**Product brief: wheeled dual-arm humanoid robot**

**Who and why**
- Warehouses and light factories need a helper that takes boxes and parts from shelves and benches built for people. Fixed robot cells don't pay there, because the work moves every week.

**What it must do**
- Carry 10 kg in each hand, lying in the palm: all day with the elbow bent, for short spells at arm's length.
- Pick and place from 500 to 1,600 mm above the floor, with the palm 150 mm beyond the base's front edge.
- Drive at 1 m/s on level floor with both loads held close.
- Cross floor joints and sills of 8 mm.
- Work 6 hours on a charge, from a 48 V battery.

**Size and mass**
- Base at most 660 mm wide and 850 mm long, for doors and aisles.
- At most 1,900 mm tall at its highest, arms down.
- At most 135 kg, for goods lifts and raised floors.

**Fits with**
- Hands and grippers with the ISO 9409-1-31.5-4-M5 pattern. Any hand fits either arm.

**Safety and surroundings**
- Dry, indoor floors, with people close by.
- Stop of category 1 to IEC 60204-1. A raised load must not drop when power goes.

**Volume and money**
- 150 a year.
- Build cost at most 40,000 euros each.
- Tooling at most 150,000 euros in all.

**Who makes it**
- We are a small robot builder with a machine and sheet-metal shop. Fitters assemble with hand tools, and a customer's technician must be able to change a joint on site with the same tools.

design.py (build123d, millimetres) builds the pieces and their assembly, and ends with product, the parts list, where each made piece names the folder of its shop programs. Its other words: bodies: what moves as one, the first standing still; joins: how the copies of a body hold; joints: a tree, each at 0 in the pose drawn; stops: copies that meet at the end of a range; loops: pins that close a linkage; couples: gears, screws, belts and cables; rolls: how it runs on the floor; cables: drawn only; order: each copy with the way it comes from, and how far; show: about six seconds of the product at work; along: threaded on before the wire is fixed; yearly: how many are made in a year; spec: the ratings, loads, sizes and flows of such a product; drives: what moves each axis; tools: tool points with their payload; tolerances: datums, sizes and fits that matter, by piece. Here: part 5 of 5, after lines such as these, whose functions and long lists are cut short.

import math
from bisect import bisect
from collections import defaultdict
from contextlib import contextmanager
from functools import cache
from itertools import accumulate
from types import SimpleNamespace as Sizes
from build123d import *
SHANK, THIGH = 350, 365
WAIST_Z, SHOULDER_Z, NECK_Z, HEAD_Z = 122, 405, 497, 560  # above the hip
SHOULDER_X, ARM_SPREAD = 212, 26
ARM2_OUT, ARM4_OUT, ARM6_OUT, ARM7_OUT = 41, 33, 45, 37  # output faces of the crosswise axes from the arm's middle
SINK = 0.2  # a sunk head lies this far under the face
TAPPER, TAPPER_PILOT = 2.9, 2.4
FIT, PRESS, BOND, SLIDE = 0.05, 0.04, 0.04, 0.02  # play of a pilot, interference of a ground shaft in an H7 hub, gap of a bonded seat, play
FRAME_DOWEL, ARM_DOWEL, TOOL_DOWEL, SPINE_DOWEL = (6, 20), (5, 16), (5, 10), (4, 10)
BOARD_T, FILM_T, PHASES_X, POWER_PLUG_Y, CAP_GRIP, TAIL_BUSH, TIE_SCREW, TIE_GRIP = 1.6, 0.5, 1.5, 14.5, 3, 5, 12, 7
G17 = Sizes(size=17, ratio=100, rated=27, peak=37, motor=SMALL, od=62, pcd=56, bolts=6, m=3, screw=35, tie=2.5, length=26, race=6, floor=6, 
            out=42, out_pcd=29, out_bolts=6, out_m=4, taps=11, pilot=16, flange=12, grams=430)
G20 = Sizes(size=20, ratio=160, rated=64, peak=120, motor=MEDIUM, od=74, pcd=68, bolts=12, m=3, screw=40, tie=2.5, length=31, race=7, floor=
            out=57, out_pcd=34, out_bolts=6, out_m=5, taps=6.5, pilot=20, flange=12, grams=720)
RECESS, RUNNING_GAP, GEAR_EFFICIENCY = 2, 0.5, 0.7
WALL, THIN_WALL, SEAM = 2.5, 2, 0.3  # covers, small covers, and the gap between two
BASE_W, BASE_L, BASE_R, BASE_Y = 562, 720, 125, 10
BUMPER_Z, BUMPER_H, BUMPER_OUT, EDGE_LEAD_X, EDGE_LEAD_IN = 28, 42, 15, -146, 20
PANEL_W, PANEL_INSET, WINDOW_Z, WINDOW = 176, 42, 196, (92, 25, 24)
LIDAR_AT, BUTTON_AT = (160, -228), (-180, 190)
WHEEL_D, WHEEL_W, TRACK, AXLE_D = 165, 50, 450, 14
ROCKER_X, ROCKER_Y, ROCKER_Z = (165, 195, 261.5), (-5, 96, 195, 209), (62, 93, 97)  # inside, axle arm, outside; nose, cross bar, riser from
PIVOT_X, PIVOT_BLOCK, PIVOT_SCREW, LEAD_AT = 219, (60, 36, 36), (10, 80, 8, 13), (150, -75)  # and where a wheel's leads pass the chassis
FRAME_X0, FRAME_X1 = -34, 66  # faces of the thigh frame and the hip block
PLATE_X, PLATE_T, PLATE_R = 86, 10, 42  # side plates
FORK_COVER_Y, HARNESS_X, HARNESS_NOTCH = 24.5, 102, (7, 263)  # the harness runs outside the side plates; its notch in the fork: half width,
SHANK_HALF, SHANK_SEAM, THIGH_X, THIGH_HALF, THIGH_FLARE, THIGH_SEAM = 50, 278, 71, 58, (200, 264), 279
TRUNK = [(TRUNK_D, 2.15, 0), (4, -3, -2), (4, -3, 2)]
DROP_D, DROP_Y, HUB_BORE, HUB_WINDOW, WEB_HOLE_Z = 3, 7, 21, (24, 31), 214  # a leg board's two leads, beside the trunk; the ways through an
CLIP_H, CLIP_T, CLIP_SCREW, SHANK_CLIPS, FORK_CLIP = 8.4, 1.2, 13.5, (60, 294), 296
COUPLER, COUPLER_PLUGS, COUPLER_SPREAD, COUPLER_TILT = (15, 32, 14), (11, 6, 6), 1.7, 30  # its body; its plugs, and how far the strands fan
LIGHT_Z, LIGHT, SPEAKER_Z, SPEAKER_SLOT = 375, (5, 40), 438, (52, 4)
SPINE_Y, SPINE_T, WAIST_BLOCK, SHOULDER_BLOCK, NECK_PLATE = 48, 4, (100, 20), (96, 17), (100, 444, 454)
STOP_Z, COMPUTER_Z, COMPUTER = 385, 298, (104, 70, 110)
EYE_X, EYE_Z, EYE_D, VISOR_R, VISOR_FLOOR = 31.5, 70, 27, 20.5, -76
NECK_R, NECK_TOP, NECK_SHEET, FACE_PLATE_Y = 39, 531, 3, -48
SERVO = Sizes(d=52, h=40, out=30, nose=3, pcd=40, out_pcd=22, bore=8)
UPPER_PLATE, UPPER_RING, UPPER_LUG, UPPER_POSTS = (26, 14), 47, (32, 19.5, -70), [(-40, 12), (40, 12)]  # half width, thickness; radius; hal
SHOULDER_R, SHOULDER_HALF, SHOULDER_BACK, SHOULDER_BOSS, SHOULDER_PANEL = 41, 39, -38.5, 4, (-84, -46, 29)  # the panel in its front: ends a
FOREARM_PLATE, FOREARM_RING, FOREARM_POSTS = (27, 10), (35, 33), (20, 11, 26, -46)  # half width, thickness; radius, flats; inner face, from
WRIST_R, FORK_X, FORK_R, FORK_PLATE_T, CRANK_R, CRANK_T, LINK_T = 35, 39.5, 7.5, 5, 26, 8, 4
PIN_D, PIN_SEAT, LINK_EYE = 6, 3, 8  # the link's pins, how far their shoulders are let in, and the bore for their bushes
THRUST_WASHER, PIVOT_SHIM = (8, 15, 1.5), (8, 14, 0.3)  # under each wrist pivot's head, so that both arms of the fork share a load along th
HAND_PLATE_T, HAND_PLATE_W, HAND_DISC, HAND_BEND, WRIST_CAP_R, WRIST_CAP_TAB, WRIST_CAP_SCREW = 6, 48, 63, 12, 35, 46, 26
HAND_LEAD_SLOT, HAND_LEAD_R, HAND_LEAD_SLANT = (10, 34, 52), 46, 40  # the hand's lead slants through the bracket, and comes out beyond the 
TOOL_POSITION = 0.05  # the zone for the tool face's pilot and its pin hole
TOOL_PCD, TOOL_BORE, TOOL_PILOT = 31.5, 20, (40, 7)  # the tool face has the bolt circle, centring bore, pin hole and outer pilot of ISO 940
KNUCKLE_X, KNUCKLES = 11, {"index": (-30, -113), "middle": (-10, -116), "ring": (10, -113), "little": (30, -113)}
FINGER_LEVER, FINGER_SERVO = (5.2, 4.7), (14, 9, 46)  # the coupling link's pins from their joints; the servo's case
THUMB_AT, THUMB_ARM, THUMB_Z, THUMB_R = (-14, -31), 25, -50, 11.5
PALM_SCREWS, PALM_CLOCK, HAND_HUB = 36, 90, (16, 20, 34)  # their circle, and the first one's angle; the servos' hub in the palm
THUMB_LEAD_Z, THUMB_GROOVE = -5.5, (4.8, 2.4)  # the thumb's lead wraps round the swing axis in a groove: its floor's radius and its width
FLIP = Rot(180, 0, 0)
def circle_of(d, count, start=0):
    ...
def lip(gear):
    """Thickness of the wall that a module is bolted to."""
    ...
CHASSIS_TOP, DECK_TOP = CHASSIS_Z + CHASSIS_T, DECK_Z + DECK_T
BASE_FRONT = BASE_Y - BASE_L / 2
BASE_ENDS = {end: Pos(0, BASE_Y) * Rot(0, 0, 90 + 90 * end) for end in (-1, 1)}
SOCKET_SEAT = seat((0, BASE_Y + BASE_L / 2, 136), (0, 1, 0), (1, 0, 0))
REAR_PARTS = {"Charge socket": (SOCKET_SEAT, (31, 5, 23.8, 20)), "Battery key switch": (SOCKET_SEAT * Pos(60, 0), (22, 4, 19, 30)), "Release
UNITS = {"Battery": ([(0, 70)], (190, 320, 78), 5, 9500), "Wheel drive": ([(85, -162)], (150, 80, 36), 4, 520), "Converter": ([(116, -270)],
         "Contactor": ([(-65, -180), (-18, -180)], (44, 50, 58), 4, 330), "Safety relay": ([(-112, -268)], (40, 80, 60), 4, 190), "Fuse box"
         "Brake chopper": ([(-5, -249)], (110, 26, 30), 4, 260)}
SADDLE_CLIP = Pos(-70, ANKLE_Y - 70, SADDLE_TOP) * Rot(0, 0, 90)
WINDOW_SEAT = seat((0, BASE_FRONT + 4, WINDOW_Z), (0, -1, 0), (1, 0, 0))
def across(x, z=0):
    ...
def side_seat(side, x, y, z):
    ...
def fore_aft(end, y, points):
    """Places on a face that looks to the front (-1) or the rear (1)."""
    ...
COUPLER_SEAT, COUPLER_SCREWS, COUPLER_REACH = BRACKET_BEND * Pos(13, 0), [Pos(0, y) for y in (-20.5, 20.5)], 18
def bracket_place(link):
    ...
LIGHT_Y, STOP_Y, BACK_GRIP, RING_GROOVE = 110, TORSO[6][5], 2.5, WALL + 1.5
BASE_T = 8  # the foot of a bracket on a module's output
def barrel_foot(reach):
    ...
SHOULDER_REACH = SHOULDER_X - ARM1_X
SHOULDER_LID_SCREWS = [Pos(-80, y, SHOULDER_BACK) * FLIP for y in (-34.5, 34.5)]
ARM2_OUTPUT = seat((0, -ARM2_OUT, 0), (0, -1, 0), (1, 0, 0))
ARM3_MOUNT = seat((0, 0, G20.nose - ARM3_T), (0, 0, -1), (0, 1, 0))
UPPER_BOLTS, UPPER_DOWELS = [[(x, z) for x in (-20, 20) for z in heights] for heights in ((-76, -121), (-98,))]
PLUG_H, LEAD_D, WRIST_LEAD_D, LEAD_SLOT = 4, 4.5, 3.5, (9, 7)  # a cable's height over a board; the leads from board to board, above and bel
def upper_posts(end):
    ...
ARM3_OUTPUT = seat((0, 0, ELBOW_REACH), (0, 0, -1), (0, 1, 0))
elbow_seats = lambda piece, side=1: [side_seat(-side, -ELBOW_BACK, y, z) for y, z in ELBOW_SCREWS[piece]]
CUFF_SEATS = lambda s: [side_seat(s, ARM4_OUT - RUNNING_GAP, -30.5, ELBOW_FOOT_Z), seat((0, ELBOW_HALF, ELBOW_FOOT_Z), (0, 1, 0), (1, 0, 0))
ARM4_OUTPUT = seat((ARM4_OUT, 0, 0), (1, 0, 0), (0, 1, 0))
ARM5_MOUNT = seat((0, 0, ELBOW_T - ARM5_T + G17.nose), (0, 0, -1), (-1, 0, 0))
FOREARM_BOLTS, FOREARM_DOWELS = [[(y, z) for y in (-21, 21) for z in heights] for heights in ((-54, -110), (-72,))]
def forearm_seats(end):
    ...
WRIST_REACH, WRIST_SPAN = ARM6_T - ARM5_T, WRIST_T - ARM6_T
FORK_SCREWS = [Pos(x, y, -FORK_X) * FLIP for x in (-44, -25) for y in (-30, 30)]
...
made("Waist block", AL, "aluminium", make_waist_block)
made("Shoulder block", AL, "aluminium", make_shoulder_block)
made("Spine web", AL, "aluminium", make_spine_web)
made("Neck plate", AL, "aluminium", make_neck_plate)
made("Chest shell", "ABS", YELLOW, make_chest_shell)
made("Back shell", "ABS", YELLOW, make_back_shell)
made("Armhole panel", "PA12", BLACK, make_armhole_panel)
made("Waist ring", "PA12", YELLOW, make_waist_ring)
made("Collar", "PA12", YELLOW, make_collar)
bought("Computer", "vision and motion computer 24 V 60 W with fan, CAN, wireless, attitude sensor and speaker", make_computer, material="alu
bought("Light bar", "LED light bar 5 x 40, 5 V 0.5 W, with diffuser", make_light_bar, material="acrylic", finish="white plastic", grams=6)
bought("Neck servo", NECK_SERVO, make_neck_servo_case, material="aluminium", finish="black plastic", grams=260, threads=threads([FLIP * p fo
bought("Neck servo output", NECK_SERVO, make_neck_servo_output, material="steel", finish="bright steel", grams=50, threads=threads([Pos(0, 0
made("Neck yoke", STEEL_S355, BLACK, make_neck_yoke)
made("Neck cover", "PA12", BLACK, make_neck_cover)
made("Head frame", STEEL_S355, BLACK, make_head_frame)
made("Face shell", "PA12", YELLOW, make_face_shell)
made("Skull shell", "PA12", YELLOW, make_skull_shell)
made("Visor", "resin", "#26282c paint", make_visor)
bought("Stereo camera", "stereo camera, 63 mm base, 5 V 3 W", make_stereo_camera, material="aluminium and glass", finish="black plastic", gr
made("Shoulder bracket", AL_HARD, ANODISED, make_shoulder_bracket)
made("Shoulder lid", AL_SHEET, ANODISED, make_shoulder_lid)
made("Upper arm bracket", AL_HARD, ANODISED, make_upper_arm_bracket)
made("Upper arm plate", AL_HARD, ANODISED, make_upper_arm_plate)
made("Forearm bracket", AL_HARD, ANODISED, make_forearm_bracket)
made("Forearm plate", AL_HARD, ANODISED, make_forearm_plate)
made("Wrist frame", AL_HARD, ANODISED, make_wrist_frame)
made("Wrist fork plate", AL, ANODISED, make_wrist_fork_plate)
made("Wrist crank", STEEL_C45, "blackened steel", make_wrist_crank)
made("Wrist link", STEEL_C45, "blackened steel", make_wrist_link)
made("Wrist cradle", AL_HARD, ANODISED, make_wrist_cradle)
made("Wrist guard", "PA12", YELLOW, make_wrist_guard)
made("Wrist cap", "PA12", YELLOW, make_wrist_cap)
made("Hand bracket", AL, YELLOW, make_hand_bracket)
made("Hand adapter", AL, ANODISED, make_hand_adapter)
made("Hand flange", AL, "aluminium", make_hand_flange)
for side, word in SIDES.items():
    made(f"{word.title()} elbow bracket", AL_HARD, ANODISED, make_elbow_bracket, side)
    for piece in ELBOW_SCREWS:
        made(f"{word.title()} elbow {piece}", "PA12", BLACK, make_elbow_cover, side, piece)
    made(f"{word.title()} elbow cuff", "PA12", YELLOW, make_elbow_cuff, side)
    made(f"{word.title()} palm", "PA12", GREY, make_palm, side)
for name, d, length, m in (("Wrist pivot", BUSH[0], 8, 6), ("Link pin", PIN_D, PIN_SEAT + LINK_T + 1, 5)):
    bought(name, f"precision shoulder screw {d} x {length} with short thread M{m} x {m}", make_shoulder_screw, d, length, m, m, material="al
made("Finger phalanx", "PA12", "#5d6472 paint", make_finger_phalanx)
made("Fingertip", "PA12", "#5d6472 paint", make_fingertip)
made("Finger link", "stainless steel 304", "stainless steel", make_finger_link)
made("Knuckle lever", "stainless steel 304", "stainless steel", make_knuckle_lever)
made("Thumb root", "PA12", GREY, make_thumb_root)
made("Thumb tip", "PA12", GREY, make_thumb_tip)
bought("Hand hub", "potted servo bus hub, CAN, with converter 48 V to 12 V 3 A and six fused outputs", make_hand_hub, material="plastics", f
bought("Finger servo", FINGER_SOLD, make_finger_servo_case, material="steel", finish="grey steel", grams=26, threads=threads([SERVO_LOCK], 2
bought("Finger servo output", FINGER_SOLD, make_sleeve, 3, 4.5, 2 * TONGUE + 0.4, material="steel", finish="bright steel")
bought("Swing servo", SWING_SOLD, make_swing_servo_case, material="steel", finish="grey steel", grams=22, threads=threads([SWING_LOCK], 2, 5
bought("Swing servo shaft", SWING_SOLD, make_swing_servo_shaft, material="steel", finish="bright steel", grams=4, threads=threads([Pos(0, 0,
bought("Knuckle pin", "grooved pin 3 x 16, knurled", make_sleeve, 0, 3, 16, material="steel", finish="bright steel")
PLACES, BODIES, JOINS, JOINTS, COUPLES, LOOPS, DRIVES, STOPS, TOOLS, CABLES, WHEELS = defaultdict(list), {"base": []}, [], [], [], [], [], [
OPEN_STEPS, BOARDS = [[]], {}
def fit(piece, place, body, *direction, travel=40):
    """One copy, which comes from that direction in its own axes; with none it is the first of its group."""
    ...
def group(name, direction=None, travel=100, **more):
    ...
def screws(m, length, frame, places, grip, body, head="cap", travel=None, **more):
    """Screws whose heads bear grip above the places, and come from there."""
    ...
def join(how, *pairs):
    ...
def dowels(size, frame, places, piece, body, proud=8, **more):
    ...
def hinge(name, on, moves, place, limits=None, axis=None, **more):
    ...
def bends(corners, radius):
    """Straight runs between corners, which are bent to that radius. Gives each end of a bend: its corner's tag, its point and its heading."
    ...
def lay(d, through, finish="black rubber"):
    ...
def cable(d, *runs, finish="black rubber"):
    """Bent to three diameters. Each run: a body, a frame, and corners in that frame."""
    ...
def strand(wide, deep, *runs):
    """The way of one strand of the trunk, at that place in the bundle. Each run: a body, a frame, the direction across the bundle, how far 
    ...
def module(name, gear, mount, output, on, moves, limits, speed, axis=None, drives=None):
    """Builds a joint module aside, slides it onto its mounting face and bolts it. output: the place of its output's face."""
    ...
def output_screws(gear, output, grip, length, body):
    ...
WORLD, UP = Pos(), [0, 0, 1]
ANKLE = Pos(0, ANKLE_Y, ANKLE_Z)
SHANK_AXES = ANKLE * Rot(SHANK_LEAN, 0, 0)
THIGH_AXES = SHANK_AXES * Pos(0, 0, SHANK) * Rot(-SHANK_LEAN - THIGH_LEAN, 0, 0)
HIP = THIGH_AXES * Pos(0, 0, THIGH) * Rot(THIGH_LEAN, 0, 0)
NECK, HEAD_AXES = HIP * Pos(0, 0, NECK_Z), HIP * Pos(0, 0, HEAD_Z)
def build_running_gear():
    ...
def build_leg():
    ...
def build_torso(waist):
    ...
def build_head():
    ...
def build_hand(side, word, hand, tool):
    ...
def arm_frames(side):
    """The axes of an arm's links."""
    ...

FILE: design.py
def build_arm(side, word):
    f = arm_frames(side)
    shoulder, upper, elbow, forearm, frame, crank, link, cradle, hand = [f"{word} {n}" for n in ("shoulder", "upper arm", "elbow", "forearm", "wrist frame", "crank", "link", "cradle", "hand")]
    raising, forward = [0, -side, 0], way(f.arm, -1, 0, 0)
    fit("Shoulder bracket", f.shoulder, shoulder, 1, 0, 0)
    output_screws(G20, f.shoulder * barrel_foot(SHOULDER_REACH), BASE_T + SHOULDER_BOSS, 18, shoulder)
    # Inward of hanging, the arm is free only when it is raised in front of the body; the controller sees to that.
    module(f"{word} arm 2", G20, f.shoulder * Pos(0, 0, ARM2_OUT - G20.nose), f.arm * ARM2_OUTPUT, shoulder, upper, [-30 - ARM_SPREAD, 180 - ARM_SPREAD], 120, raising)
    fit("Shoulder lid", f.shoulder * Pos(0, 0, SHOULDER_BACK) * FLIP, shoulder, 0, 0, 1)
    screws(3, 8, f.shoulder, SHOULDER_LID_SCREWS, 1.5, shoulder, "button")
    with group(upper, [0, -1, 0], 100):
        dowels(ARM_DOWEL, f.arm, fore_aft(-1, ARM2_OUT, UPPER_DOWELS), fit("Upper arm bracket", f.arm, upper), upper, 9)
        fit("Upper arm plate", f.arm * ARM2_OUTPUT, upper, 0, 0, 1)
        screws(5, 16, f.arm, fore_aft(-1, ARM2_OUT, UPPER_BOLTS), UPPER_PLATE[1] - 5 - SINK, upper)
        module(f"{word} arm 3", G20, f.arm * ARM3_MOUNT, f.elbow * ARM3_OUTPUT, upper, elbow, [-170, 170], 120)
    output_screws(G20, f.arm * ARM2_OUTPUT, UPPER_PLATE[1] - G20.out_m - SINK, 14, upper)
    for end in ENDS:
        fit(f"Upper arm cover {'AB'[end > 0]}", f.out, upper, 0, end, 0, travel=70)
        screws(TAPPER, 16, f.out, [p * FLIP for p in upper_posts(end)], lip(G20) + RECESS - 3 - SINK, upper, "tapping")
    bracket = fit(f"{word.title()} elbow bracket", f.elbow, elbow, 0, 0, -1)
    join("press", (fit("Cable bush", f.elbow * ARM3_OUTPUT * Pos(0, 0, BASE_T), elbow, 0, 0, 1, travel=10), bracket))
    output_screws(G20, f.elbow * ARM3_OUTPUT, BASE_T, 14, elbow)
    fit(f"{word.title()} elbow fairing", f.elbow, elbow, -side, 0, 0, travel=90)
    screws(3, 6, f.elbow, elbow_seats("fairing", side), THIN_WALL, elbow, "button")
    fit(f"{word.title()} elbow cuff", f.elbow, elbow, 0, 0, -1, travel=180)
    screws(3, 6, f.elbow, CUFF_SEATS(side), 2.5, elbow)
    module(f"{word} arm 4", G20, f.forearm * across(ARM4_OUT - G20.nose), f.forearm * ARM4_OUTPUT, elbow, forearm, [-90, 135], 120, forward)
    fit(f"{word.title()} elbow cover", f.elbow, elbow, -side, 0, 0, travel=90)
    screws(3, 6, f.elbow, elbow_seats("cover", side), THIN_WALL, elbow, "button")
    with group(forearm, way(f.out, 1, 0, 0), 90):
        dowels(ARM_DOWEL, f.forearm, [side_seat(1, ARM4_OUT, y, z) for y, z in FOREARM_DOWELS], fit("Forearm bracket", f.forearm, forearm), forearm, 9)
        fit("Forearm plate", f.forearm * ARM4_OUTPUT, forearm, 0, 0, 1)
        screws(5, 12, f.forearm, [side_seat(1, ARM4_OUT, y, z) for y, z in FOREARM_BOLTS], FOREARM_PLATE[1] - 5 - SINK, forearm)
        module(f"{word} arm 5", G17, f.forearm * ARM5_MOUNT, f.frame * barrel_foot(WRIST_REACH), forearm, frame, [-170, 170], 180)
    output_screws(G20, f.forearm * ARM4_OUTPUT, FOREARM_PLATE[1] - G20.out_m - SINK, 10, forearm)
    for end in ENDS:
        fit(f"Forearm cover {'AB'[end > 0]}", f.forearm, forearm, 0, end, 0)
        screws(2.5, 6, f.forearm, forearm_seats(end), 2, forearm)
    with group(frame, way(f.frame, 1, 0, 0), 40):
        fork = fit("Wrist frame", f.frame, frame)
        dowels(SPINE_DOWEL, f.frame, FORK_PINS, fork, frame, FORK_PLATE_T - 0.5)
    output_screws(G17, f.frame * barrel_foot(WRIST_REACH), BASE_T, 16, frame)
    lever = f.frame * Pos(0, 0, ARM6_OUT) * Rot(0, 0, -90 * side)
    module(f"{word} crank", G17, f.frame * Pos(0, 0, ARM6_OUT - G17.nose), lever * Rot(0, 0, 30), frame, crank, None, 180, forward, drives=f"{word} arm 6")
    fit("Wrist crank", lever, crank, 0, 0, 1)
    output_screws(G17, lever * Rot(0, 0, 30), CRANK_T - G17.out_m - SINK, 12, crank)
    pivots = [f.frame * Pos(WRIST_SPAN, 0, 0) * turn for turn in (Pos(), FLIP)]
    join("press", (fit("Wrist bush", pivots[0] * Pos(0, 0, FORK_X) * FLIP, frame, 0, 0, 1), fork))
    with group(f"{word} fork plate", way(f.frame, 0, 0, -1)):
        plate = fit("Wrist fork plate", f.frame * Pos(0, 0, -FORK_X) * FLIP, frame)
        join("press", (fit("Wrist bush", pivots[1] * Pos(0, 0, FORK_X) * FLIP, frame, 0, 0, 1), plate))
    screws(3, 12, f.frame, FORK_SCREWS, FORK_PLATE_T, frame, "button")
    with group(cradle, way(f.arm, 0, 0, -1), 60):
        yoke = fit("Wrist cradle", f.cradle, cradle)
        module(f"{word} arm 7", G17, f.cradle * Pos(0, 0, ARM7_OUT - G17.nose) * Rot(0, 0, -90 * side), f.wrist * ARM7_OUTPUT, cradle, hand, [-90, 60], 180, way(f.arm, 0, -side, 0))
    for pivot in pivots:
        fit("Thrust washer", pivot * Pos(0, 0, FORK_X + FORK_PLATE_T), cradle, 0, 0, 1, travel=20)
        fit("Pivot shim", pivot * Pos(0, 0, FORK_X + FORK_PLATE_T + THRUST_WASHER[2]), cradle, 0, 0, 1, travel=20)
        fit("Wrist pivot", pivot * Pos(0, 0, CRADLE_X), cradle, 0, 0, 1, travel=20)
    pins = [f.frame * Pos(x, -side * CRANK_R, LINK_X) for x in (0, WRIST_SPAN)]
    with group(link, way(f.frame), 40):
        bar = fit("Wrist link", pins[0] * Pos(0, 0, 0.5), link)
        join("press", *[(fit("Link bush", pin * Pos(0, 0, 0.5), link, 0, 0, 1), bar) for pin in pins])
    for pin, body in zip(pins, (crank, cradle)):
        fit("Link pin", pin * Pos(0, 0, -PIN_SEAT), body, 0, 0, 1, travel=16)
    hinge(f"{word} arm 6", frame, cradle, pivots[0], [-45, 45], forward)
    STOPS.extend({"joint": f"{word} arm 6", "at": end, "between": [yoke, fork]} for end in (-45, 45))
    hinge(link, crank, link, pins[0])
    LOOPS.append({"between": [link, cradle], "at": spot(pins[1]), "axis": way(pins[1])})
    fit("Wrist guard", f.frame, frame, 0, 0, 1, travel=70)
    screws(2.5, 8, f.frame, GUARD_SEATS, 3, frame)
    fit("Hand bracket", f.wrist, hand, 0, -1, 0)
    output_screws(G17, f.wrist * ARM7_OUTPUT, HAND_PLATE_T, 12, hand)
    fit("Wrist cap", f.wrist, hand, 0, -1, 0)
    screws(2.5, 10, f.wrist, WRIST_CAP_SEATS, 4, hand)
    tool = f.wrist * TOOL_FACE * Rot(0, 0, 180)
    with group(f"{word} adapter", way(tool), 40):
        dowels(TOOL_DOWEL, f.wrist, [TOOL_PIN * FLIP], fit("Hand adapter", tool, hand), hand, 5)
    screws(5, 10, tool, circle_of(TOOL_PCD, 4, 45), 5, hand)
    build_hand(side, word, f.hand, tool)


def top_of(name, x=0, y=0, k=0):
    middles, (_, _, h) = UNITS[name][:2]
    return middles[k][0] + x, middles[k][1] + y, CHASSIS_TOP + h


def over(point, z):
    return *point[:2], z


def jumper(d, start, end, z, finish="black rubber"):
    cable(d, ("base", WORLD, start, over(start, z), over(end, z), end), finish=finish)


def wire_base():
    first, second = [lambda x, y, k=k: top_of("Contactor", x, y, k) for k in (0, 1)]
    relay, converter = [lambda x, y, name=name: top_of(name, x, y) for name in ("Safety relay", "Converter")]
    jumper(8, top_of("Battery", -45, -140), top_of("Fuse box", -24, 8), 216, "orange plastic")
    jumper(8, top_of("Fuse box", -4, 0), first(-14, 18), 191, "orange plastic")
    jumper(8, first(2, 18), second(4, 18), 191, "orange plastic")  # both poles, in series
    jumper(6, second(15, 8), top_of("Wheel drive", -50, 0), 186, "orange plastic")
    jumper(5, top_of("Fuse box", -20, -10), converter(-20, -20), 229, "orange plastic")
    jumper(6, second(4, -18), top_of("Brake chopper", -9, 0), 188, "orange plastic")
    jumper(4, converter(-20, -30), relay(8, -32), 182)
    jumper(3, converter(0, 28), top_of("Wheel drive", 20, -25), 158)
    jumper(4, relay(14, 34), first(-14, -18), 180)  # each contactor's coil and mirror contact
    jumper(4, relay(14, 26), second(-14, -18), 180)
    jumper(3, relay(14, -8), top_of("Wheel drive", -30, -30), 198)  # quick stop
    lidar, camera, button, socket = (*LIDAR_AT, DECK_TOP), spot(WINDOW_SEAT, 0, 0, -WINDOW[2] - 2), (*BUTTON_AT, DECK_TOP - 28), spot(SOCKET_SEAT, 0, 0, -20)
    cable(4, ("base", WORLD * Pos(2, 0), lidar, over(lidar, 205), over(converter(20, 15), 170), converter(20, 15)))
    cable(3, ("base", WORLD * Pos(-2, 0), lidar, over(lidar, 237), over(relay(16, -16), 237), relay(16, -16)))
    cable(4, ("base", WORLD, camera, (0, -308, camera[2]), over(converter(10, -30), camera[2]), converter(10, -30)))
    cable(3, ("base", WORLD, button, over(button, 200), (-176, -262, 200), over(relay(-12, -20), 200), relay(-12, -20)))
    battery = top_of("Battery")[1] + UNITS["Battery"][1][1] / 2
    cable(7, ("base", WORLD, socket, (0, battery, socket[2])), finish="orange plastic")
    key, release = [spot(place, 0, 0, -sizes[3]) for place, sizes in (REAR_PARTS["Battery key switch"], REAR_PARTS["Release button"])]
    cable(3, ("base", WORLD, key, (key[0], battery, key[2])))
    cable(4, ("base", WORLD, release, (release[0], 290, release[2]), (-150, 248, 140), (-166, -190, 192), over(relay(-12, 0), 192), relay(-12, 0)))
    z, y = BUMPER_Z + BUMPER_H / 2, -BASE_L / 2
    edges = {end: ("base", frame, (EDGE_LEAD_X, y, z), (EDGE_LEAD_X, y + EDGE_LEAD_IN, z), (EDGE_LEAD_X, y + EDGE_LEAD_IN, 122)) for end, frame in BASE_ENDS.items()}
    cable(3, edges[-1], ("base", WORLD, (EDGE_LEAD_X, BASE_FRONT + 30, 184), over(relay(-12, -30), 184), relay(-12, -30)))
    cable(3, edges[1], ("base", WORLD, (-158, 255, 125), (-172, -190, 184), over(relay(-12, -10), 184), relay(-12, -10)))
    for side, word in SIDES.items():  # each hub motor has a lead from the wheel drive, and one for its brake straight from the safety relay
        for d, y, z, end in ((6, 2.5, 196, top_of("Wheel drive", 30 * side, 28)), (3, -3, 206 + 6 * side, relay(-12, 10) if side < 0 else relay(14, 4))):
            hole = (side * (LEAD_AT[0] - y), LEAD_AT[1] + y)
            cable(d, (f"{word} rocker", WORLD, *[(side * x, BASE_Y + y, WHEEL_D / 2) for x in (ROCKER_X[0], 140 - 2 * y)]), ("base", WORLD, over(hole, 74), over(hole, z), over(end, z), end))


def wire_leg():
    """The trunk, in three lengths with plugs that pass the centre tubes one by one: from the base through ankle and knee to the thigh's coupler,
    through the hip to the hip's, and through the waist to the computer. In each joint it lies straight on the axis, laid untwisted at mid-range."""
    x, clipped, sideways, reach, lead = HARNESS_X, PLATE_X + PLATE_T + CLIP_H / 2, (0, 1, 0), COUPLER_REACH, -37
    couplers = {link: frame * bracket_place(link) * COUPLER_SEAT for link, frame in (("thigh", THIGH_AXES), ("hip", HIP))}
    slant, middle = math.radians(COUPLER_TILT), (bracket_place("thigh") * COUPLER_SEAT).position
    at_coupler = lambda link, *heights, spread=COUPLER_SPREAD: (link, couplers[link], sideways, spread, *[(0, 0, h) for h in heights])
    out_of_cup = lambda name, *more: (BOARDS[name].body, BOARDS[name].frame, (0, -1, 0), 1, (0, 0, 32), *more)
    ankle, window = BOARDS["ankle"].frame, (-65, 0, 7)
    in_base = [("base", SADDLE_CLIP, sideways, 1, (-20, 0, CLIP_H / 2), (20, 0, CLIP_H / 2)), ("base", SADDLE_CLIP, (0, 3, -2), 1, (70, 9, 8)), ("base", SADDLE_CLIP, (0, 1, -2), 1, (110, 19, 12)),
               ("base", ANKLE, (0, 1, -1), 1, (-x, 97, -88)), ("base", ANKLE, (0, 1, 1), 1, (-x, 97, 0)), ("base", ANKLE, UP, 1, (-x, 0, 0), (-60, 0, 0))]
    lengths = [[*in_base, ("shank", SHANK_AXES, (0, 5, 3), 1, (10, 0, 0)), ("shank", SHANK_AXES, sideways, 1, (x, 0, 0), *[(clipped, 0, t) for t in SHANK_CLIPS], (x, 0, SHANK)),
                ("thigh", THIGH_AXES, (0, 2, 1), 1, (14, 0, 0)), out_of_cup("knee", window), at_coupler("thigh", lead, -reach)],
               [at_coupler("thigh", reach, (WEB_HOLE_Z - middle.Z) / math.sin(slant)),
                ("thigh", THIGH_AXES, sideways, 1, (FRAME_X1 + 5, 0, WEB_HOLE_Z), (clipped, 0, THIGH_FLARE[1]), (clipped, 0, FORK_CLIP), (x, 0, THIGH)),
                out_of_cup("hip"), at_coupler("hip", lead, -reach)],
               [at_coupler("hip", reach), at_coupler("hip", -middle.X / math.cos(slant), spread=1), ("torso", HIP, sideways, 1, (0, 0, COMPUTER_Z - COMPUTER[2] / 2))]]

    def from_unit(d, start, z, straight, through):
        _, point, heading = through[0]
        corners = start, over(start, z), over(tuple(point - heading * straight), z), point - heading * 10, point
        lay(d, bends([("base", Vector(p)) for p in corners], 3 * d) + through[1:])

    feeds = [(top_of("Safety relay", 6, 18), 205, 150), (top_of("Contactor", -16, -4, 1), 207, 60), (top_of("Contactor", -9, -4, 1), 202, 55)]
    for (d, wide, deep), feed in zip(TRUNK, feeds):
        from_unit(d, *feed, strand(wide, deep, *lengths[0]))
        for runs in lengths[1:]:
            lay(d, strand(wide, deep, *runs))
    # A leg board has two leads: a flat twin for 48 V, and one for the brake rail and CAN. The ankle's come from the base, the others are the couplers' branches.
    sockets = {-1: (-23, -POWER_PLUG_Y, PLUG_H), 1: (-30, 8, PLUG_H)}
    for (s, socket), feed in zip(sockets.items(), [(top_of("Contactor", -2, -4, 1), 213, 135), (top_of("Safety relay", -3, 22), 208, 40)]):
        inside = bends([("base", (ankle * Pos(p)).position) for p in ((-DROP_Y, s * DROP_D / 2, 14), (-DROP_Y, s * DROP_D / 2, PLUG_H), socket)], 3 * DROP_D)
        from_unit(DROP_D, *feed, strand(DROP_Y, -s * DROP_D / 2, *in_base)[:-1] + inside[1:])
        for name, link, more in (("knee", "thigh", [(window[0], s * 8.5, window[2])]), ("hip", "hip", [])):
            cable(DROP_D, (link, couplers[link], (0, -s * 12, -COUPLER[2] / 2), (0, -s * 12, -22), (0, -s * 9, lead)), (link, BOARDS[name].frame, *more, (-12, socket[1], 27), (-12, *socket[1:]), socket))
        top = COMPUTER_Z - COMPUTER[2] / 2 - (HIP.inverse() * BOARDS["waist"].frame).position.Z
        cable(DROP_D, ("torso", BOARDS["waist"].frame, (-14, s * 7, top), (-14, s * 7, PLUG_H), (-25, s * 7, PLUG_H)))


def wire_torso():
    computer = COMPUTER_Z + COMPUTER[2] / 2
    pitch_servo, neck = HEAD_Z - SERVO.d / 2, NECK_PLATE[2]
    cable(3, ("torso", HIP, (7.5, 0, computer), (7.5, 0, neck)))
    cable(3, ("torso", HIP, (0, -2, computer)), ("neck", HIP, (0, -2, pitch_servo)))
    cable(3, ("torso", HIP, (0, 2, computer)), ("neck", HIP, (0, 2, NECK_Z + 14), (-8, 31, pitch_servo - 4)), ("head", HEAD_AXES, (-10, 40, 30), (-10, 0, EYE_Z), (-10, FACE_PLATE_Y, EYE_Z)))
    for x, colour in ((-1.2, "red"), (1.2, "black")):
        cable(1.5, ("torso", HIP, (x, -15, computer), (x, -15, 386), (x, -70, 386), (x, 4 - LIGHT_Y, LIGHT_Z)), finish=f"{colour} plastic")
    cable(4, ("torso", HIP, (0, 30, computer), (0, 30, STOP_Z), (0, STOP_Y - 40, STOP_Z)))


CAMERA_LEAD = [(-408, 50, 860), (-396, 46, 790), (-384, 44, 738), (-367, 42, 662)]
CAMERA_LOOP = [(414, 80, 872), (436, 72, 832), (416, 66, 806), (380, 62, 793), (357, 60, 768), (374, 60, 747), (404, 62, 758), (423, 66, 798), (438, 66, 822)]
CAMERA_TAPE = [(418, 66, 800), (431, 68, 819)]
COAX_D = 1.1  # a wrist camera's coaxial core in the arm's leads
PLUG_AT = 0.87  # a board's incoming plugs: their place as a share of its radius
TAIL_T, TAIL = 1.3, [(0, 0.8, 3.8), (0, 0.8, 7.8), (0.5, 10.3, 7.8), (-8, 8, 2.6)]  # past its tie a lead parts into two flat tails, which loop to the outgoing plugs


def wire_arm(side, word):
    """Each board passes power and bus on to the next. The lead lies straight on its module's axis, from the tie on the cap through the centre tube, and twists there."""
    f, boards = arm_frames(side), [BOARDS[f"{word} {n}"] for n in ("arm 1", "arm 2", "arm 3", "arm 4", "arm 5", "crank", "arm 7")]
    into = lambda board: (board.body, board.frame, (-PLUG_AT * board.rim, 0, PLUG_H))
    onward = lambda board: (board.body, board.frame, (0, 0, TAIL[0][2]))
    for board in boards[:5] + boards[6:]:
        for s in SIDES:
            cable(TAIL_T, (board.body, board.frame, *[(x, s * y, z) for x, y, z in TAIL]))
    plug = (HIP.inverse() * boards[0].frame * Pos(0, 0, PLUG_H)).position
    cable(LEAD_D, ("torso", HIP, (plug.X, 0, COMPUTER_Z + COMPUTER[2] / 2)), into(boards[0]))
    level = lambda board, frame: (frame.inverse() * board.frame * Pos(0, 0, PLUG_H)).position
    cable(LEAD_D, onward(boards[0]), (boards[1].body, f.shoulder, (-68, 0, 0), (-40.5, 0, -20), (-40.5, 0, level(boards[1], f.shoulder).Z)), into(boards[1]))
    front = LEAD_D / 2 - ARM2_OUT - UPPER_PLATE[1]
    cable(LEAD_D, onward(boards[1]), (boards[2].body, f.arm, (0, front, 0), (0, front, level(boards[2], f.arm).Z)), into(boards[2]))
    x = level(boards[3], f.elbow).X
    cable(LEAD_D, onward(boards[2]), (boards[3].body, f.elbow, (0, 0, 94), (-4 * side, 14, 66), (-20 * side, 12, 38), (-36 * side, 6, 34.5)))
    for s in SIDES:
        cable(TAIL_T, (boards[3].body, f.elbow, (-36 * side, 6 + 0.8 * s, 34.5), (x, 6 * s, 34.5), (x, 6 * s, PLUG_AT * boards[3].rim)))
    x = ARM4_OUT + FOREARM_PLATE[1] - WRIST_LEAD_D / 2
    cable(WRIST_LEAD_D, onward(boards[3]), (boards[4].body, f.forearm, (x, 0, 0), (x, 0, level(boards[4], f.forearm).Z)), into(boards[4]))
    z, under = level(boards[5], f.frame).Z, 4.2 - FORK_X
    cable(WRIST_LEAD_D, onward(boards[4]), (boards[5].body, f.frame, (-37.5, 0, 0), (-37.5, 0, z)), into(boards[5]))
    rear = math.copysign(1, level(boards[6], f.frame).Y)
    for s in SIDES:
        cable(TAIL_T, (boards[5].body, f.frame, (-8, 6 * s, z), (-4, 6 * s, z), (1, 2 * s, under), (8, 0.8 * s, under)))
    cable(WRIST_LEAD_D, (boards[5].body, f.frame, (8, 0, under), (38, 9 * rear, under), (46, 62 * rear, -30), (40, 60 * rear, 4)), (boards[6].body, f.frame, (54, 37 * rear, 0)), into(boards[6]))  # a loop for the sixth axis
    hand, hub, height = f"{word} hand", -HAND_HUB[2], HAND_PLATE_T + 3.5
    chute = (hand, f.wrist * HAND_LEAD, (0, 0, height / math.cos(math.radians(HAND_LEAD_SLANT))), (0, 0, -10))
    cable(WRIST_LEAD_D, onward(boards[6]), (hand, f.wrist * ARM7_OUTPUT, (0, 0, height)), chute, (hand, f.wrist, (0, -24, -70), (0, 0, -90)), (hand, f.hand, (0, 0, 8)))
    for name, (y, z) in KNUCKLES.items():
        top = (knuckle(name) * Pos(0, 0, FINGER_SERVO[2])).position
        cable(1.5, (hand, f.hand, (0, y / 5, hub), (0, y / 5, hub - 6), (side * top.X, 0.8 * y, -56), (side * top.X, y, top.Z)))
    x, y = THUMB_AT
    cable(1.5, (hand, f.hand, (side * -5, -6, hub), (side * -5, -6, -44), (side * x, y + 16, -44), (side * x, y + SWING_SERVO[0] / 2, -44)))
    # The thumb's lead winds 8 onto its root over the whole swing, and draws that from a loop in the palm.
    z, r = THUMB_LEAD_Z, THUMB_GROOVE[0] + 0.8
    loop = [(5, -HAND_HUB[1] / 2, -15), (7, -16, -15), (9, -16, -34), (-2, -16, -34), (-5, -17, z), (x + 1, y + r + 0.2, z)]
    cable(1.5, (hand, f.hand, *[(side * u, v, w) for u, v, w in loop]), (f"{word} thumb root", f.hand, (side * (x - THUMB_ARM + FINGER_SERVO[0] / 2), y + 3, z)))
    # The spare lead for a wrist camera: it hangs from the right wrist, and is looped up on the left.
    body, start = boards[5].body, [spot(f.frame, x, y * rear, under) for x, y in ((-20, -10), (30, -10), (66, 22))]
    for board in boards[:5]:  # its coaxial core passes over each board's plugs, from one lead's sleeve into the next
        cable(COAX_D, (board.body, board.frame, *[(-COAX_D, 0, h) for _, _, h in TAIL[:2]]), into(board))
    cable(COAX_D, into(boards[5]), (body, f.frame, (-27, -10 * rear, under)), (body, WORLD, start[0]))
    if side < 0:
        cable(5, (body, WORLD, *start, *CAMERA_LEAD[:2]))
        cable(14, (body, WORLD, *CAMERA_LEAD[1:3]))  # its moulded plug, in two steps
        cable(20, (body, WORLD, *CAMERA_LEAD[2:]))
    else:
        points = [Vector(p) for p in start + CAMERA_LOOP]
        lay(5, bends([(body, p) for p in points[:5]], 15)[:-1] + [(body, b, (c - a).normalized()) for a, b, c in zip(points[3:], points[4:], points[5:] + points[-1:])])
        cable(17, (body, WORLD, *CAMERA_TAPE))  # the tape round the loop's neck


build_running_gear()
build_torso(build_leg())
build_head()
for side, word in SIDES.items():
    build_arm(side, word)
    wire_arm(side, word)
wire_base()
wire_leg()
wire_torso()

def copies(piece):
    make, sizes = SHAPES[piece]
    shape = make(*sizes)
    return [place * shape for place in PLACES[piece]]


if __name__ == "__main__":
    assembly = Compound(children=[
        *copies("Small stator"),  # Small stator
        *copies("Small rotor"),  # Small rotor
        *copies("Small brake"),  # Small brake
        *copies("Small brake disc"),  # Small brake disc
        *copies("Small motor shaft"),  # Small motor shaft
        *copies("Medium stator"),  # Medium stator
        *copies("Medium rotor"),  # Medium rotor
        *copies("Medium brake"),  # Medium brake
        *copies("Medium brake disc"),  # Medium brake disc
        *copies("Medium motor shaft"),  # Medium motor shaft
        *copies("Medium brake housing"),  # Medium brake housing
        *copies("Medium insulating ring"),  # Medium insulating ring
        *copies("Medium drive board"),  # Medium drive board
        *copies("Medium module cap"),  # Medium module cap
        *copies("Medium motor encoder ring"),  # Medium motor encoder ring
        *copies("Medium output encoder ring"),  # Medium output encoder ring
        *copies("Medium tail bush"),  # Medium tail bush
        *copies("Medium lead tie"),  # Medium lead tie
        *copies("Waist stator"),  # Waist stator
        *copies("Waist rotor"),  # Waist rotor
        *copies("Waist brake"),  # Waist brake
        *copies("Waist brake disc"),  # Waist brake disc
        *copies("Waist motor shaft"),  # Waist motor shaft
        *copies("Waist brake housing"),  # Waist brake housing
        *copies("Waist insulating ring"),  # Waist insulating ring
        *copies("Waist drive board"),  # Waist drive board
        *copies("Waist module cap"),  # Waist module cap
        *copies("Large stator"),  # Large stator
        *copies("Large rotor"),  # Large rotor
        *copies("Large brake"),  # Large brake
        *copies("Large brake disc"),  # Large brake disc
        *copies("Large motor shaft"),  # Large motor shaft
        *copies("Large brake housing"),  # Large brake housing
        *copies("Large insulating ring"),  # Large insulating ring
        *copies("Large drive board"),  # Large drive board
        *copies("Large module cap"),  # Large module cap
        *copies("Large motor encoder ring"),  # Large motor encoder ring
        *copies("Large output encoder ring"),  # Large output encoder ring
        *copies("Large tail bush"),  # Large tail bush
        *copies("Large lead tie"),  # Large lead tie
        *copies("Bearing 6802 inner ring"),  # Bearing 6802 inner ring
        *copies("Bearing 6802 outer ring"),  # Bearing 6802 outer ring
        *copies("Wave washer 24"),  # Wave washer 24
        *copies("Bearing retainer 24"),  # Bearing retainer 24
        *copies("Bearing 6805 inner ring"),  # Bearing 6805 inner ring
        *copies("Bearing 6805 outer ring"),  # Bearing 6805 outer ring
        *copies("Wave washer 37"),  # Wave washer 37
        *copies("Bearing retainer 37"),  # Bearing retainer 37
        *copies("Output bearing 17"),  # Output bearing 17
        *copies("Output flange 17"),  # Output flange 17
        *copies("Circular spline 17"),  # Circular spline 17
        *copies("Flexspline 17"),  # Flexspline 17
        *copies("Wave generator 17"),  # Wave generator 17
        *copies("Shaft seal 17"),  # Shaft seal 17
        *copies("Motor housing 17"),  # Motor housing 17
        *copies("Centre tube 17"),  # Centre tube 17
        *copies("Output bearing 20"),  # Output bearing 20
        *copies("Output flange 20"),  # Output flange 20
        *copies("Circular spline 20"),  # Circular spline 20
        *copies("Flexspline 20"),  # Flexspline 20
        *copies("Wave generator 20"),  # Wave generator 20
        *copies("Shaft seal 20"),  # Shaft seal 20
        *copies("Motor housing 20"),  # Motor housing 20
        *copies("Centre tube 20"),  # Centre tube 20
        *copies("Output bearing 25"),  # Output bearing 25
        *copies("Output flange 25"),  # Output flange 25
        *copies("Circular spline 25"),  # Circular spline 25
        *copies("Flexspline 25"),  # Flexspline 25
        *copies("Wave generator 25"),  # Wave generator 25
        *copies("Shaft seal 25"),  # Shaft seal 25
        *copies("Motor housing 25"),  # Motor housing 25
        *copies("Centre tube 25"),  # Centre tube 25
        *copies("Output bearing 32"),  # Output bearing 32
        *copies("Output flange 32"),  # Output flange 32
        *copies("Circular spline 32"),  # Circular spline 32
        *copies("Flexspline 32"),  # Flexspline 32
        *copies("Wave generator 32"),  # Wave generator 32
        *copies("Shaft seal 32"),  # Shaft seal 32
        *copies("Motor housing 32"),  # Motor housing 32
        *copies("Centre tube 32"),  # Centre tube 32
        *copies("Chassis"),  # Chassis
        *copies("Saddle"),  # Saddle
        *copies("Left rocker"),  # Left rocker
        *copies("Right rocker"),  # Right rocker
        *copies("Pivot block"),  # Pivot block
        *copies("Edge backing"),  # Edge backing
        *copies("Deck post"),  # Deck post
        *copies("Front skirt"),  # Front skirt
        *copies("Rear skirt"),  # Rear skirt
        *copies("Hood"),  # Hood
        *copies("Sensor panel"),  # Sensor panel
        *copies("Front deck"),  # Front deck
        *copies("Rear deck"),  # Rear deck
        *copies("Shroud"),  # Shroud
        *copies("Battery"),  # Battery
        *copies("Wheel drive"),  # Wheel drive
        *copies("Converter"),  # Converter
        *copies("Contactor"),  # Contactor
        *copies("Safety relay"),  # Safety relay
        *copies("Fuse box"),  # Fuse box
        *copies("Brake chopper"),  # Brake chopper
        *copies("Castor plate"),  # Castor plate
        *copies("Castor fork"),  # Castor fork
        *copies("Castor wheel"),  # Castor wheel
        *copies("Hub motor stator"),  # Hub motor stator
        *copies("Hub motor wheel"),  # Hub motor wheel
        *copies("Rocker pivot"),  # Rocker pivot
        *copies("Wrist bush"),  # Wrist bush
        *copies("Link bush"),  # Link bush
        *copies("Pivot bush"),  # Pivot bush
        *copies("Thrust washer"),  # Thrust washer
        *copies("Pivot shim"),  # Pivot shim
        *copies("Lead bush"),  # Lead bush
        *copies("Cable bush"),  # Cable bush
        *copies("Dowel 6x20"),  # Dowel 6x20
        *copies("Dowel 5x16"),  # Dowel 5x16
        *copies("Dowel 5x10"),  # Dowel 5x10
        *copies("Dowel 4x10"),  # Dowel 4x10
        *copies("Dowel 2x8"),  # Dowel 2x8
        *copies("Dowel 2x16"),  # Dowel 2x16
        *copies("Safety edge"),  # Safety edge
        *copies("Depth camera"),  # Depth camera
        *copies("Lidar"),  # Lidar
        *copies("Power button"),  # Power button
        *copies("Charge socket"),  # Charge socket
        *copies("Battery key switch"),  # Battery key switch
        *copies("Release button"),  # Release button
        *copies("Stop button"),  # Stop button
        *copies("Power button nut"),  # Power button nut
        *copies("Charge socket nut"),  # Charge socket nut
        *copies("Battery key switch nut"),  # Battery key switch nut
        *copies("Release button nut"),  # Release button nut
        *copies("Stop button nut"),  # Stop button nut
        *copies("Pedestal"),  # Pedestal
        *copies("Ankle output hub"),  # Ankle output hub
        *copies("Leg output hub"),  # Leg output hub
        *copies("Ankle idler hub"),  # Ankle idler hub
        *copies("Leg idler hub"),  # Leg idler hub
        *copies("Shank drive plate"),  # Shank drive plate
        *copies("Shank idler plate"),  # Shank idler plate
        *copies("Shank web"),  # Shank web
        *copies("Thigh frame"),  # Thigh frame
        *copies("Fork bridge"),  # Fork bridge
        *copies("Fork drive plate"),  # Fork drive plate
        *copies("Fork idler plate"),  # Fork idler plate
        *copies("Hip block"),  # Hip block
        *copies("Coupler bracket"),  # Coupler bracket
        *copies("Trunk coupler"),  # Trunk coupler
        *copies("Trunk clip"),  # Trunk clip
        *copies("Base clip"),  # Base clip
        *copies("Shank front cover"),  # Shank front cover
        *copies("Thigh front cover"),  # Thigh front cover
        *copies("Hip front cover"),  # Hip front cover
        *copies("Spine front plate"),  # Spine front plate
        *copies("Upper arm cover A"),  # Upper arm cover A
        *copies("Forearm cover A"),  # Forearm cover A
        *copies("Shank rear cover"),  # Shank rear cover
        *copies("Thigh rear cover"),  # Thigh rear cover
        *copies("Hip rear cover"),  # Hip rear cover
        *copies("Spine rear plate"),  # Spine rear plate
        *copies("Upper arm cover B"),  # Upper arm cover B
        *copies("Forearm cover B"),  # Forearm cover B
        *copies("Knee cheek"),  # Knee cheek
        *copies("Hip cheek"),  # Hip cheek
        *copies("Leg cap"),  # Leg cap
        *copies("Waist block"),  # Waist block
        *copies("Shoulder block"),  # Shoulder block
        *copies("Spine web"),  # Spine web
        *copies("Neck plate"),  # Neck plate
        *copies("Chest shell"),  # Chest shell
        *copies("Back shell"),  # Back shell
        *copies("Armhole panel"),  # Armhole panel
        *copies("Waist ring"),  # Waist ring
        *copies("Collar"),  # Collar
        *copies("Computer"),  # Computer
        *copies("Light bar"),  # Light bar
        *copies("Neck servo"),  # Neck servo
        *copies("Neck servo output"),  # Neck servo output
        *copies("Neck yoke"),  # Neck yoke
        *copies("Neck cover"),  # Neck cover
        *copies("Head frame"),  # Head frame
        *copies("Face shell"),  # Face shell
        *copies("Skull shell"),  # Skull shell
        *copies("Visor"),  # Visor
        *copies("Stereo camera"),  # Stereo camera
        *copies("Shoulder bracket"),  # Shoulder bracket
        *copies("Shoulder lid"),  # Shoulder lid
        *copies("Upper arm bracket"),  # Upper arm bracket
        *copies("Upper arm plate"),  # Upper arm plate
        *copies("Forearm bracket"),  # Forearm bracket
        *copies("Forearm plate"),  # Forearm plate
        *copies("Wrist frame"),  # Wrist frame
        *copies("Wrist fork plate"),  # Wrist fork plate
        *copies("Wrist crank"),  # Wrist crank
        *copies("Wrist link"),  # Wrist link
        *copies("Wrist cradle"),  # Wrist cradle
        *copies("Wrist guard"),  # Wrist guard
        *copies("Wrist cap"),  # Wrist cap
        *copies("Hand bracket"),  # Hand bracket
        *copies("Hand adapter"),  # Hand adapter
        *copies("Hand flange"),  # Hand flange
        *copies("Left elbow bracket"),  # Left elbow bracket
        *copies("Left elbow fairing"),  # Left elbow fairing
        *copies("Left elbow cover"),  # Left elbow cover
        *copies("Left elbow cuff"),  # Left elbow cuff
        *copies("Left palm"),  # Left palm
        *copies("Right elbow bracket"),  # Right elbow bracket
        *copies("Right elbow fairing"),  # Right elbow fairing
        *copies("Right elbow cover"),  # Right elbow cover
        *copies("Right elbow cuff"),  # Right elbow cuff
        *copies("Right palm"),  # Right palm
        *copies("Wrist pivot"),  # Wrist pivot
        *copies("Link pin"),  # Link pin
        *copies("Finger phalanx"),  # Finger phalanx
        *copies("Fingertip"),  # Fingertip
        *copies("Finger link"),  # Finger link
        *copies("Knuckle lever"),  # Knuckle lever
        *copies("Thumb root"),  # Thumb root
        *copies("Thumb tip"),  # Thumb tip
        *copies("Hand hub"),  # Hand hub
        *copies("Finger servo"),  # Finger servo
        *copies("Finger servo output"),  # Finger servo output
        *copies("Swing servo"),  # Swing servo
        *copies("Swing servo shaft"),  # Swing servo shaft
        *copies("Knuckle pin"),  # Knuckle pin
        *copies("Button screw M5x16"),  # Button screw M5x16
        *copies("Cap screw M6x12"),  # Cap screw M6x12
        *copies("Button screw M6x10"),  # Button screw M6x10
        *copies("Cap screw M6x20"),  # Cap screw M6x20
        *copies("Cap screw M5x10"),  # Cap screw M5x10
        *copies("Cap screw M4x10"),  # Cap screw M4x10
        *copies("Cap screw M8x16"),  # Cap screw M8x16
        *copies("Button screw M3x8"),  # Button screw M3x8
        *copies("Tapping screw 2.9x9.5"),  # Tapping screw 2.9x9.5
        *copies("Cap screw M4x12"),  # Cap screw M4x12
        *copies("Cap screw M2x6"),  # Cap screw M2x6
        *copies("Cap screw M3x25"),  # Cap screw M3x25
        *copies("Cap screw M3x16"),  # Cap screw M3x16
        *copies("Cap screw M3x12"),  # Cap screw M3x12
        *copies("Cap screw M5x60"),  # Cap screw M5x60
        *copies("Cap screw M8x20"),  # Cap screw M8x20
        *copies("Button screw M3x6"),  # Button screw M3x6
        *copies("Cap screw M6x16"),  # Cap screw M6x16
        *copies("Cap screw M6x45"),  # Cap screw M6x45
        *copies("Cap screw M6x30"),  # Cap screw M6x30
        *copies("Button screw M3x20"),  # Button screw M3x20
        *copies("Button screw M4x10"),  # Button screw M4x10
        *copies("Tapping screw 2.9x13"),  # Tapping screw 2.9x13
        *copies("Cap screw M3x8"),  # Cap screw M3x8
        *copies("Cap screw M8x25"),  # Cap screw M8x25
        *copies("Cap screw M3x20"),  # Cap screw M3x20
        *copies("Cap screw M2.5x12"),  # Cap screw M2.5x12
        *copies("Cap screw M4x50"),  # Cap screw M4x50
        *copies("Cap screw M6x18"),  # Cap screw M6x18
        *copies("Button screw M3x10"),  # Button screw M3x10
        *copies("Cap screw M2x4"),  # Cap screw M2x4
        *copies("Cap screw M2.5x16"),  # Cap screw M2.5x16
        *copies("Cap screw M2x8"),  # Cap screw M2x8
        *copies("Cap screw M2.5x10"),  # Cap screw M2.5x10
        *copies("Cap screw M3x40"),  # Cap screw M3x40
        *copies("Cap screw M3x6"),  # Cap screw M3x6
        *copies("Cap screw M5x18"),  # Cap screw M5x18
        *copies("Cap screw M5x16"),  # Cap screw M5x16
        *copies("Cap screw M5x14"),  # Cap screw M5x14
        *copies("Tapping screw 2.9x16"),  # Tapping screw 2.9x16
        *copies("Cap screw M5x12"),  # Cap screw M5x12
        *copies("Cap screw M3x35"),  # Cap screw M3x35
        *copies("Cap screw M2.5x6"),  # Cap screw M2.5x6
        *copies("Cap screw M4x16"),  # Cap screw M4x16
        *copies("Button screw M3x12"),  # Button screw M3x12
        *copies("Cap screw M2.5x8"),  # Cap screw M2.5x8
        *copies("Tapping screw 2.9x25"),  # Tapping screw 2.9x25
    ])

FINGERS = lambda word, angle: {f"{word} {name}": angle for name in KNUCKLES}
product = {
    "name": "Wheeled dual-arm humanoid robot",
    "yearly": 150,
    "pieces": PIECES,
    "bodies": BODIES,
    "joins": JOINS,  # glue is retaining compound in the modules, and adhesive tape elsewhere; every screw in metal is set with medium thread locker
    # The dowel holes of each pair are drilled and reamed through both pieces while they are screwed together; a floating reamer then opens the free side, and the two stay a pair.
    # Any hand fits any tool face, so there the pin's hole is held close to the pilot instead.
    "tolerances": {"together": [["Pedestal", "Saddle"], ["Chassis", "Pivot block"], ["Wrist fork plate", "Wrist frame"], ["Spine front plate", "Waist block"], ["Spine rear plate", "Waist block"]],
                   "Hand bracket": {"datums": [spot(TOOL_FACE, 0, TOOL_PCD / 2, 0), spot(TOOL_FACE, 0, 0, -2)],
                                    "features": [{"at": spot(place, 0, 0, -2), "size": "H7", "position": TOOL_POSITION} for place in (TOOL_FACE, TOOL_PIN)]
                                                + [{"at": spot(TOOL_FACE, 0, TOOL_PILOT[0] / 2, -2), "size": "h8", "position": TOOL_POSITION}]},
                   "Hand adapter": {"datums": [[0, TOOL_PCD / 2, 0], [(TOOL_BORE - FIT) / 2, 0, -2]],
                                    "features": [{"at": [(TOOL_BORE - FIT) / 2, 0, -2], "size": "h8", "position": TOOL_POSITION}, {"at": [-TOOL_PCD / 2, 0, 2], "size": "H7", "position": TOOL_POSITION}]}},
    "joints": JOINTS,
    "stops": STOPS,
    "loops": LOOPS,
    "couples": COUPLES,
    "drives": DRIVES,
    # The arm's rating, for a load that lies in the palm: all day with the elbow bent, and for short duty at arm's length. A finger's tip presses with 10 N
    "tools": TOOLS,
    # The robot stands unsprung on its front castors, whose contacts trail to 241 ahead of the wheels, and on the rockers' pivots. The controller keeps the centre of mass,
    #   moved by its height times the stop's deceleration over g, 50 inside these four points, and holds the speed to what that deceleration (1 m/s2 at most, and within
    #   the wheels' grip) stops in 1.3 s. Weight that goes forward comes off the drive wheels, so locked wheels slide before the rear lifts
    "rolls": {"along": [0, -1, 0], "wheels": WHEELS},
    # Rails. Battery, 48 V 40 Ah, 100 A peak, switched by its key: through a 30 A fuse and one pole of each of the two contactors, in series, to the wheel drive; through the other
    #   30 A fuse and their other two poles to the trunk (48 V drive rail, 40 A for seconds); and through the 15 A fuse to the converter. The charge socket (60 V 20 A) goes to the
    #   battery's fused charge port. Both rails are precharged before the poles close. The brake chopper lies on the trunk's side, and holds that rail under 56 V while the joints brake.
    #   Converter, 24 V 15 A, in fused outputs: safety relay and contactor coils (2 A), computer with its own fan (5 A), brake rail for joints and wheels (8 A). Converter, 12 V 10 A: lidar and depth camera (2 A).
    #   The computer gives 5 V 3 A to the stereo camera, the light bar and the wrist cameras' leads.
    # Trunk, three strands: two fine-stranded cores of 4 mm2 for 48 V; and a braided sleeve of loose FEP cores, 4 x 0.5 mm2 for 24 V and the brake rail with pairs for CAN, Ethernet
    #   and both stop channels. It is tied to each module's cap and clipped to the next link, and twists over the 135 between. Its three lengths are made up on the bench.
    #   Ankle, knee and hip boards each take 2 x 2.5 mm2, which the 30 A fuse protects, and a lead with the brake rail and CAN: the ankle's from the base, the others from their couplers.
    #   It ends in a terminal block with a 10 A fuse and a 2 A brake fuse for each arm and for the waist, and 3 A for the neck, which is drawn as part of the computer
    # Each joint module: motor on its own board's three half bridges (red lead; 5.1, 5.5, 7 or 10.5 A, peak 2.8 times), brake between the 24 V brake rail and the board's brake switch
    #   (blue lead), motor and output encoder rings read by two sensors on the board's underside. A board's logic lives on either rail.
    # Arms: two cores of 0.5 mm2 a pole (one below the elbow), the brake rail and CAN from the terminal block to the first board, then from board to board.
    #   They are loose FEP cores in a braided sleeve, which ends in a heat-shrunk boot under the tie on each cap.
    #   The sleeves also hold one unbroken coaxial core, with the wrist camera's supply and signal, from the computer to the camera's lead in the wrist frame.
    #   The controller holds an arm's draw to 10 A; lifting the rated load at 0.5 m/s takes 4 A. The leads get their plugs after they are threaded.
    #   The hand's hub makes 12 V 3 A from the arm's lead, and feeds each finger and thumb servo through a 1 A fuse.
    # CAN: one line each for the leg, the left arm, the right arm and the neck, ended by 120 ohms in the computer and at its last node.
    # Neck servos: a lead each from the terminal block, 48 V and CAN. Hub motors and their encoders: a lead each from the wheel drive. Their brakes: a lead each from the relay's brake rail.
    # Stop button (through the terminal block and the trunk), both safety edges and the lidar's protective field: to the safety relay, for a stop of category 1 (IEC 60204-1).
    #   Its instant output has the wheel drive and the joints ramp down. After 1.5 s it drops both contactors, each by an output of its own, and the brake rail: all drives lose 48 V
    #   and every brake closes, the wheels' too, whatever the boards and the wheel drive do. The contactors' mirror contacts lie in its feedback loop, so one welded pole
    #   leaves the rails dead and bars the next start. The lidar's field grows with the stopping distance; the controller holds the speed to 0.2 m/s toward where it can't see.
    #   While the release button is held, the brake rail alone is live again, so that the wheels and a chosen joint can be moved by hand; with a flat battery, on the charger.
    #   The power button wakes the relay and the converter.
    "cables": CABLES,
    "order": OPEN_STEPS[0],
    "show": [
        {"move": {"roll": 300, "neck pitch": 20, "left thumb": -35, "right thumb": -35}, "seconds": 1},
        {"move": {"ankle": 24, "knee": 50, "hip": 40, "neck pitch": 30, **{f"{w} arm {k}": a for w in SIDES.values() for k, a in ((1, 35), (2, -14), (4, 55), (6, 20), (7, 15))}}, "seconds": 1.5},
        {"move": {**FINGERS("left", 55), **FINGERS("right", 55), "left thumb": 25, "right thumb": 25, "left arm 7": -10, "right arm 7": -10}, "seconds": 0.7},
        {"move": {"ankle": -18, "knee": -35, "hip": -17, "neck pitch": 5, "left arm 4": 75, "right arm 4": 75, "left arm 6": -15, "right arm 6": -15}, "seconds": 1.5},
        {"move": {"waist": 60, "neck yaw": 25, "left arm 1": 60, "right arm 1": 60, "left arm 4": 35, "right arm 4": 35, "left arm 3": 15, "right arm 3": -15, "left arm 5": -40, "right arm 5": 40}, "seconds": 1.3},
        {"move": {**FINGERS("left", 0), **FINGERS("right", 0), "left thumb": 0, "right thumb": 0, "left thumb swing": 60, "right thumb swing": 60, "neck yaw": -30}, "seconds": 0.7},
    ],
    "spec": {"grams": 115000,  # an estimate
             "volts": 48, "size": [None, None, 1650]},
}
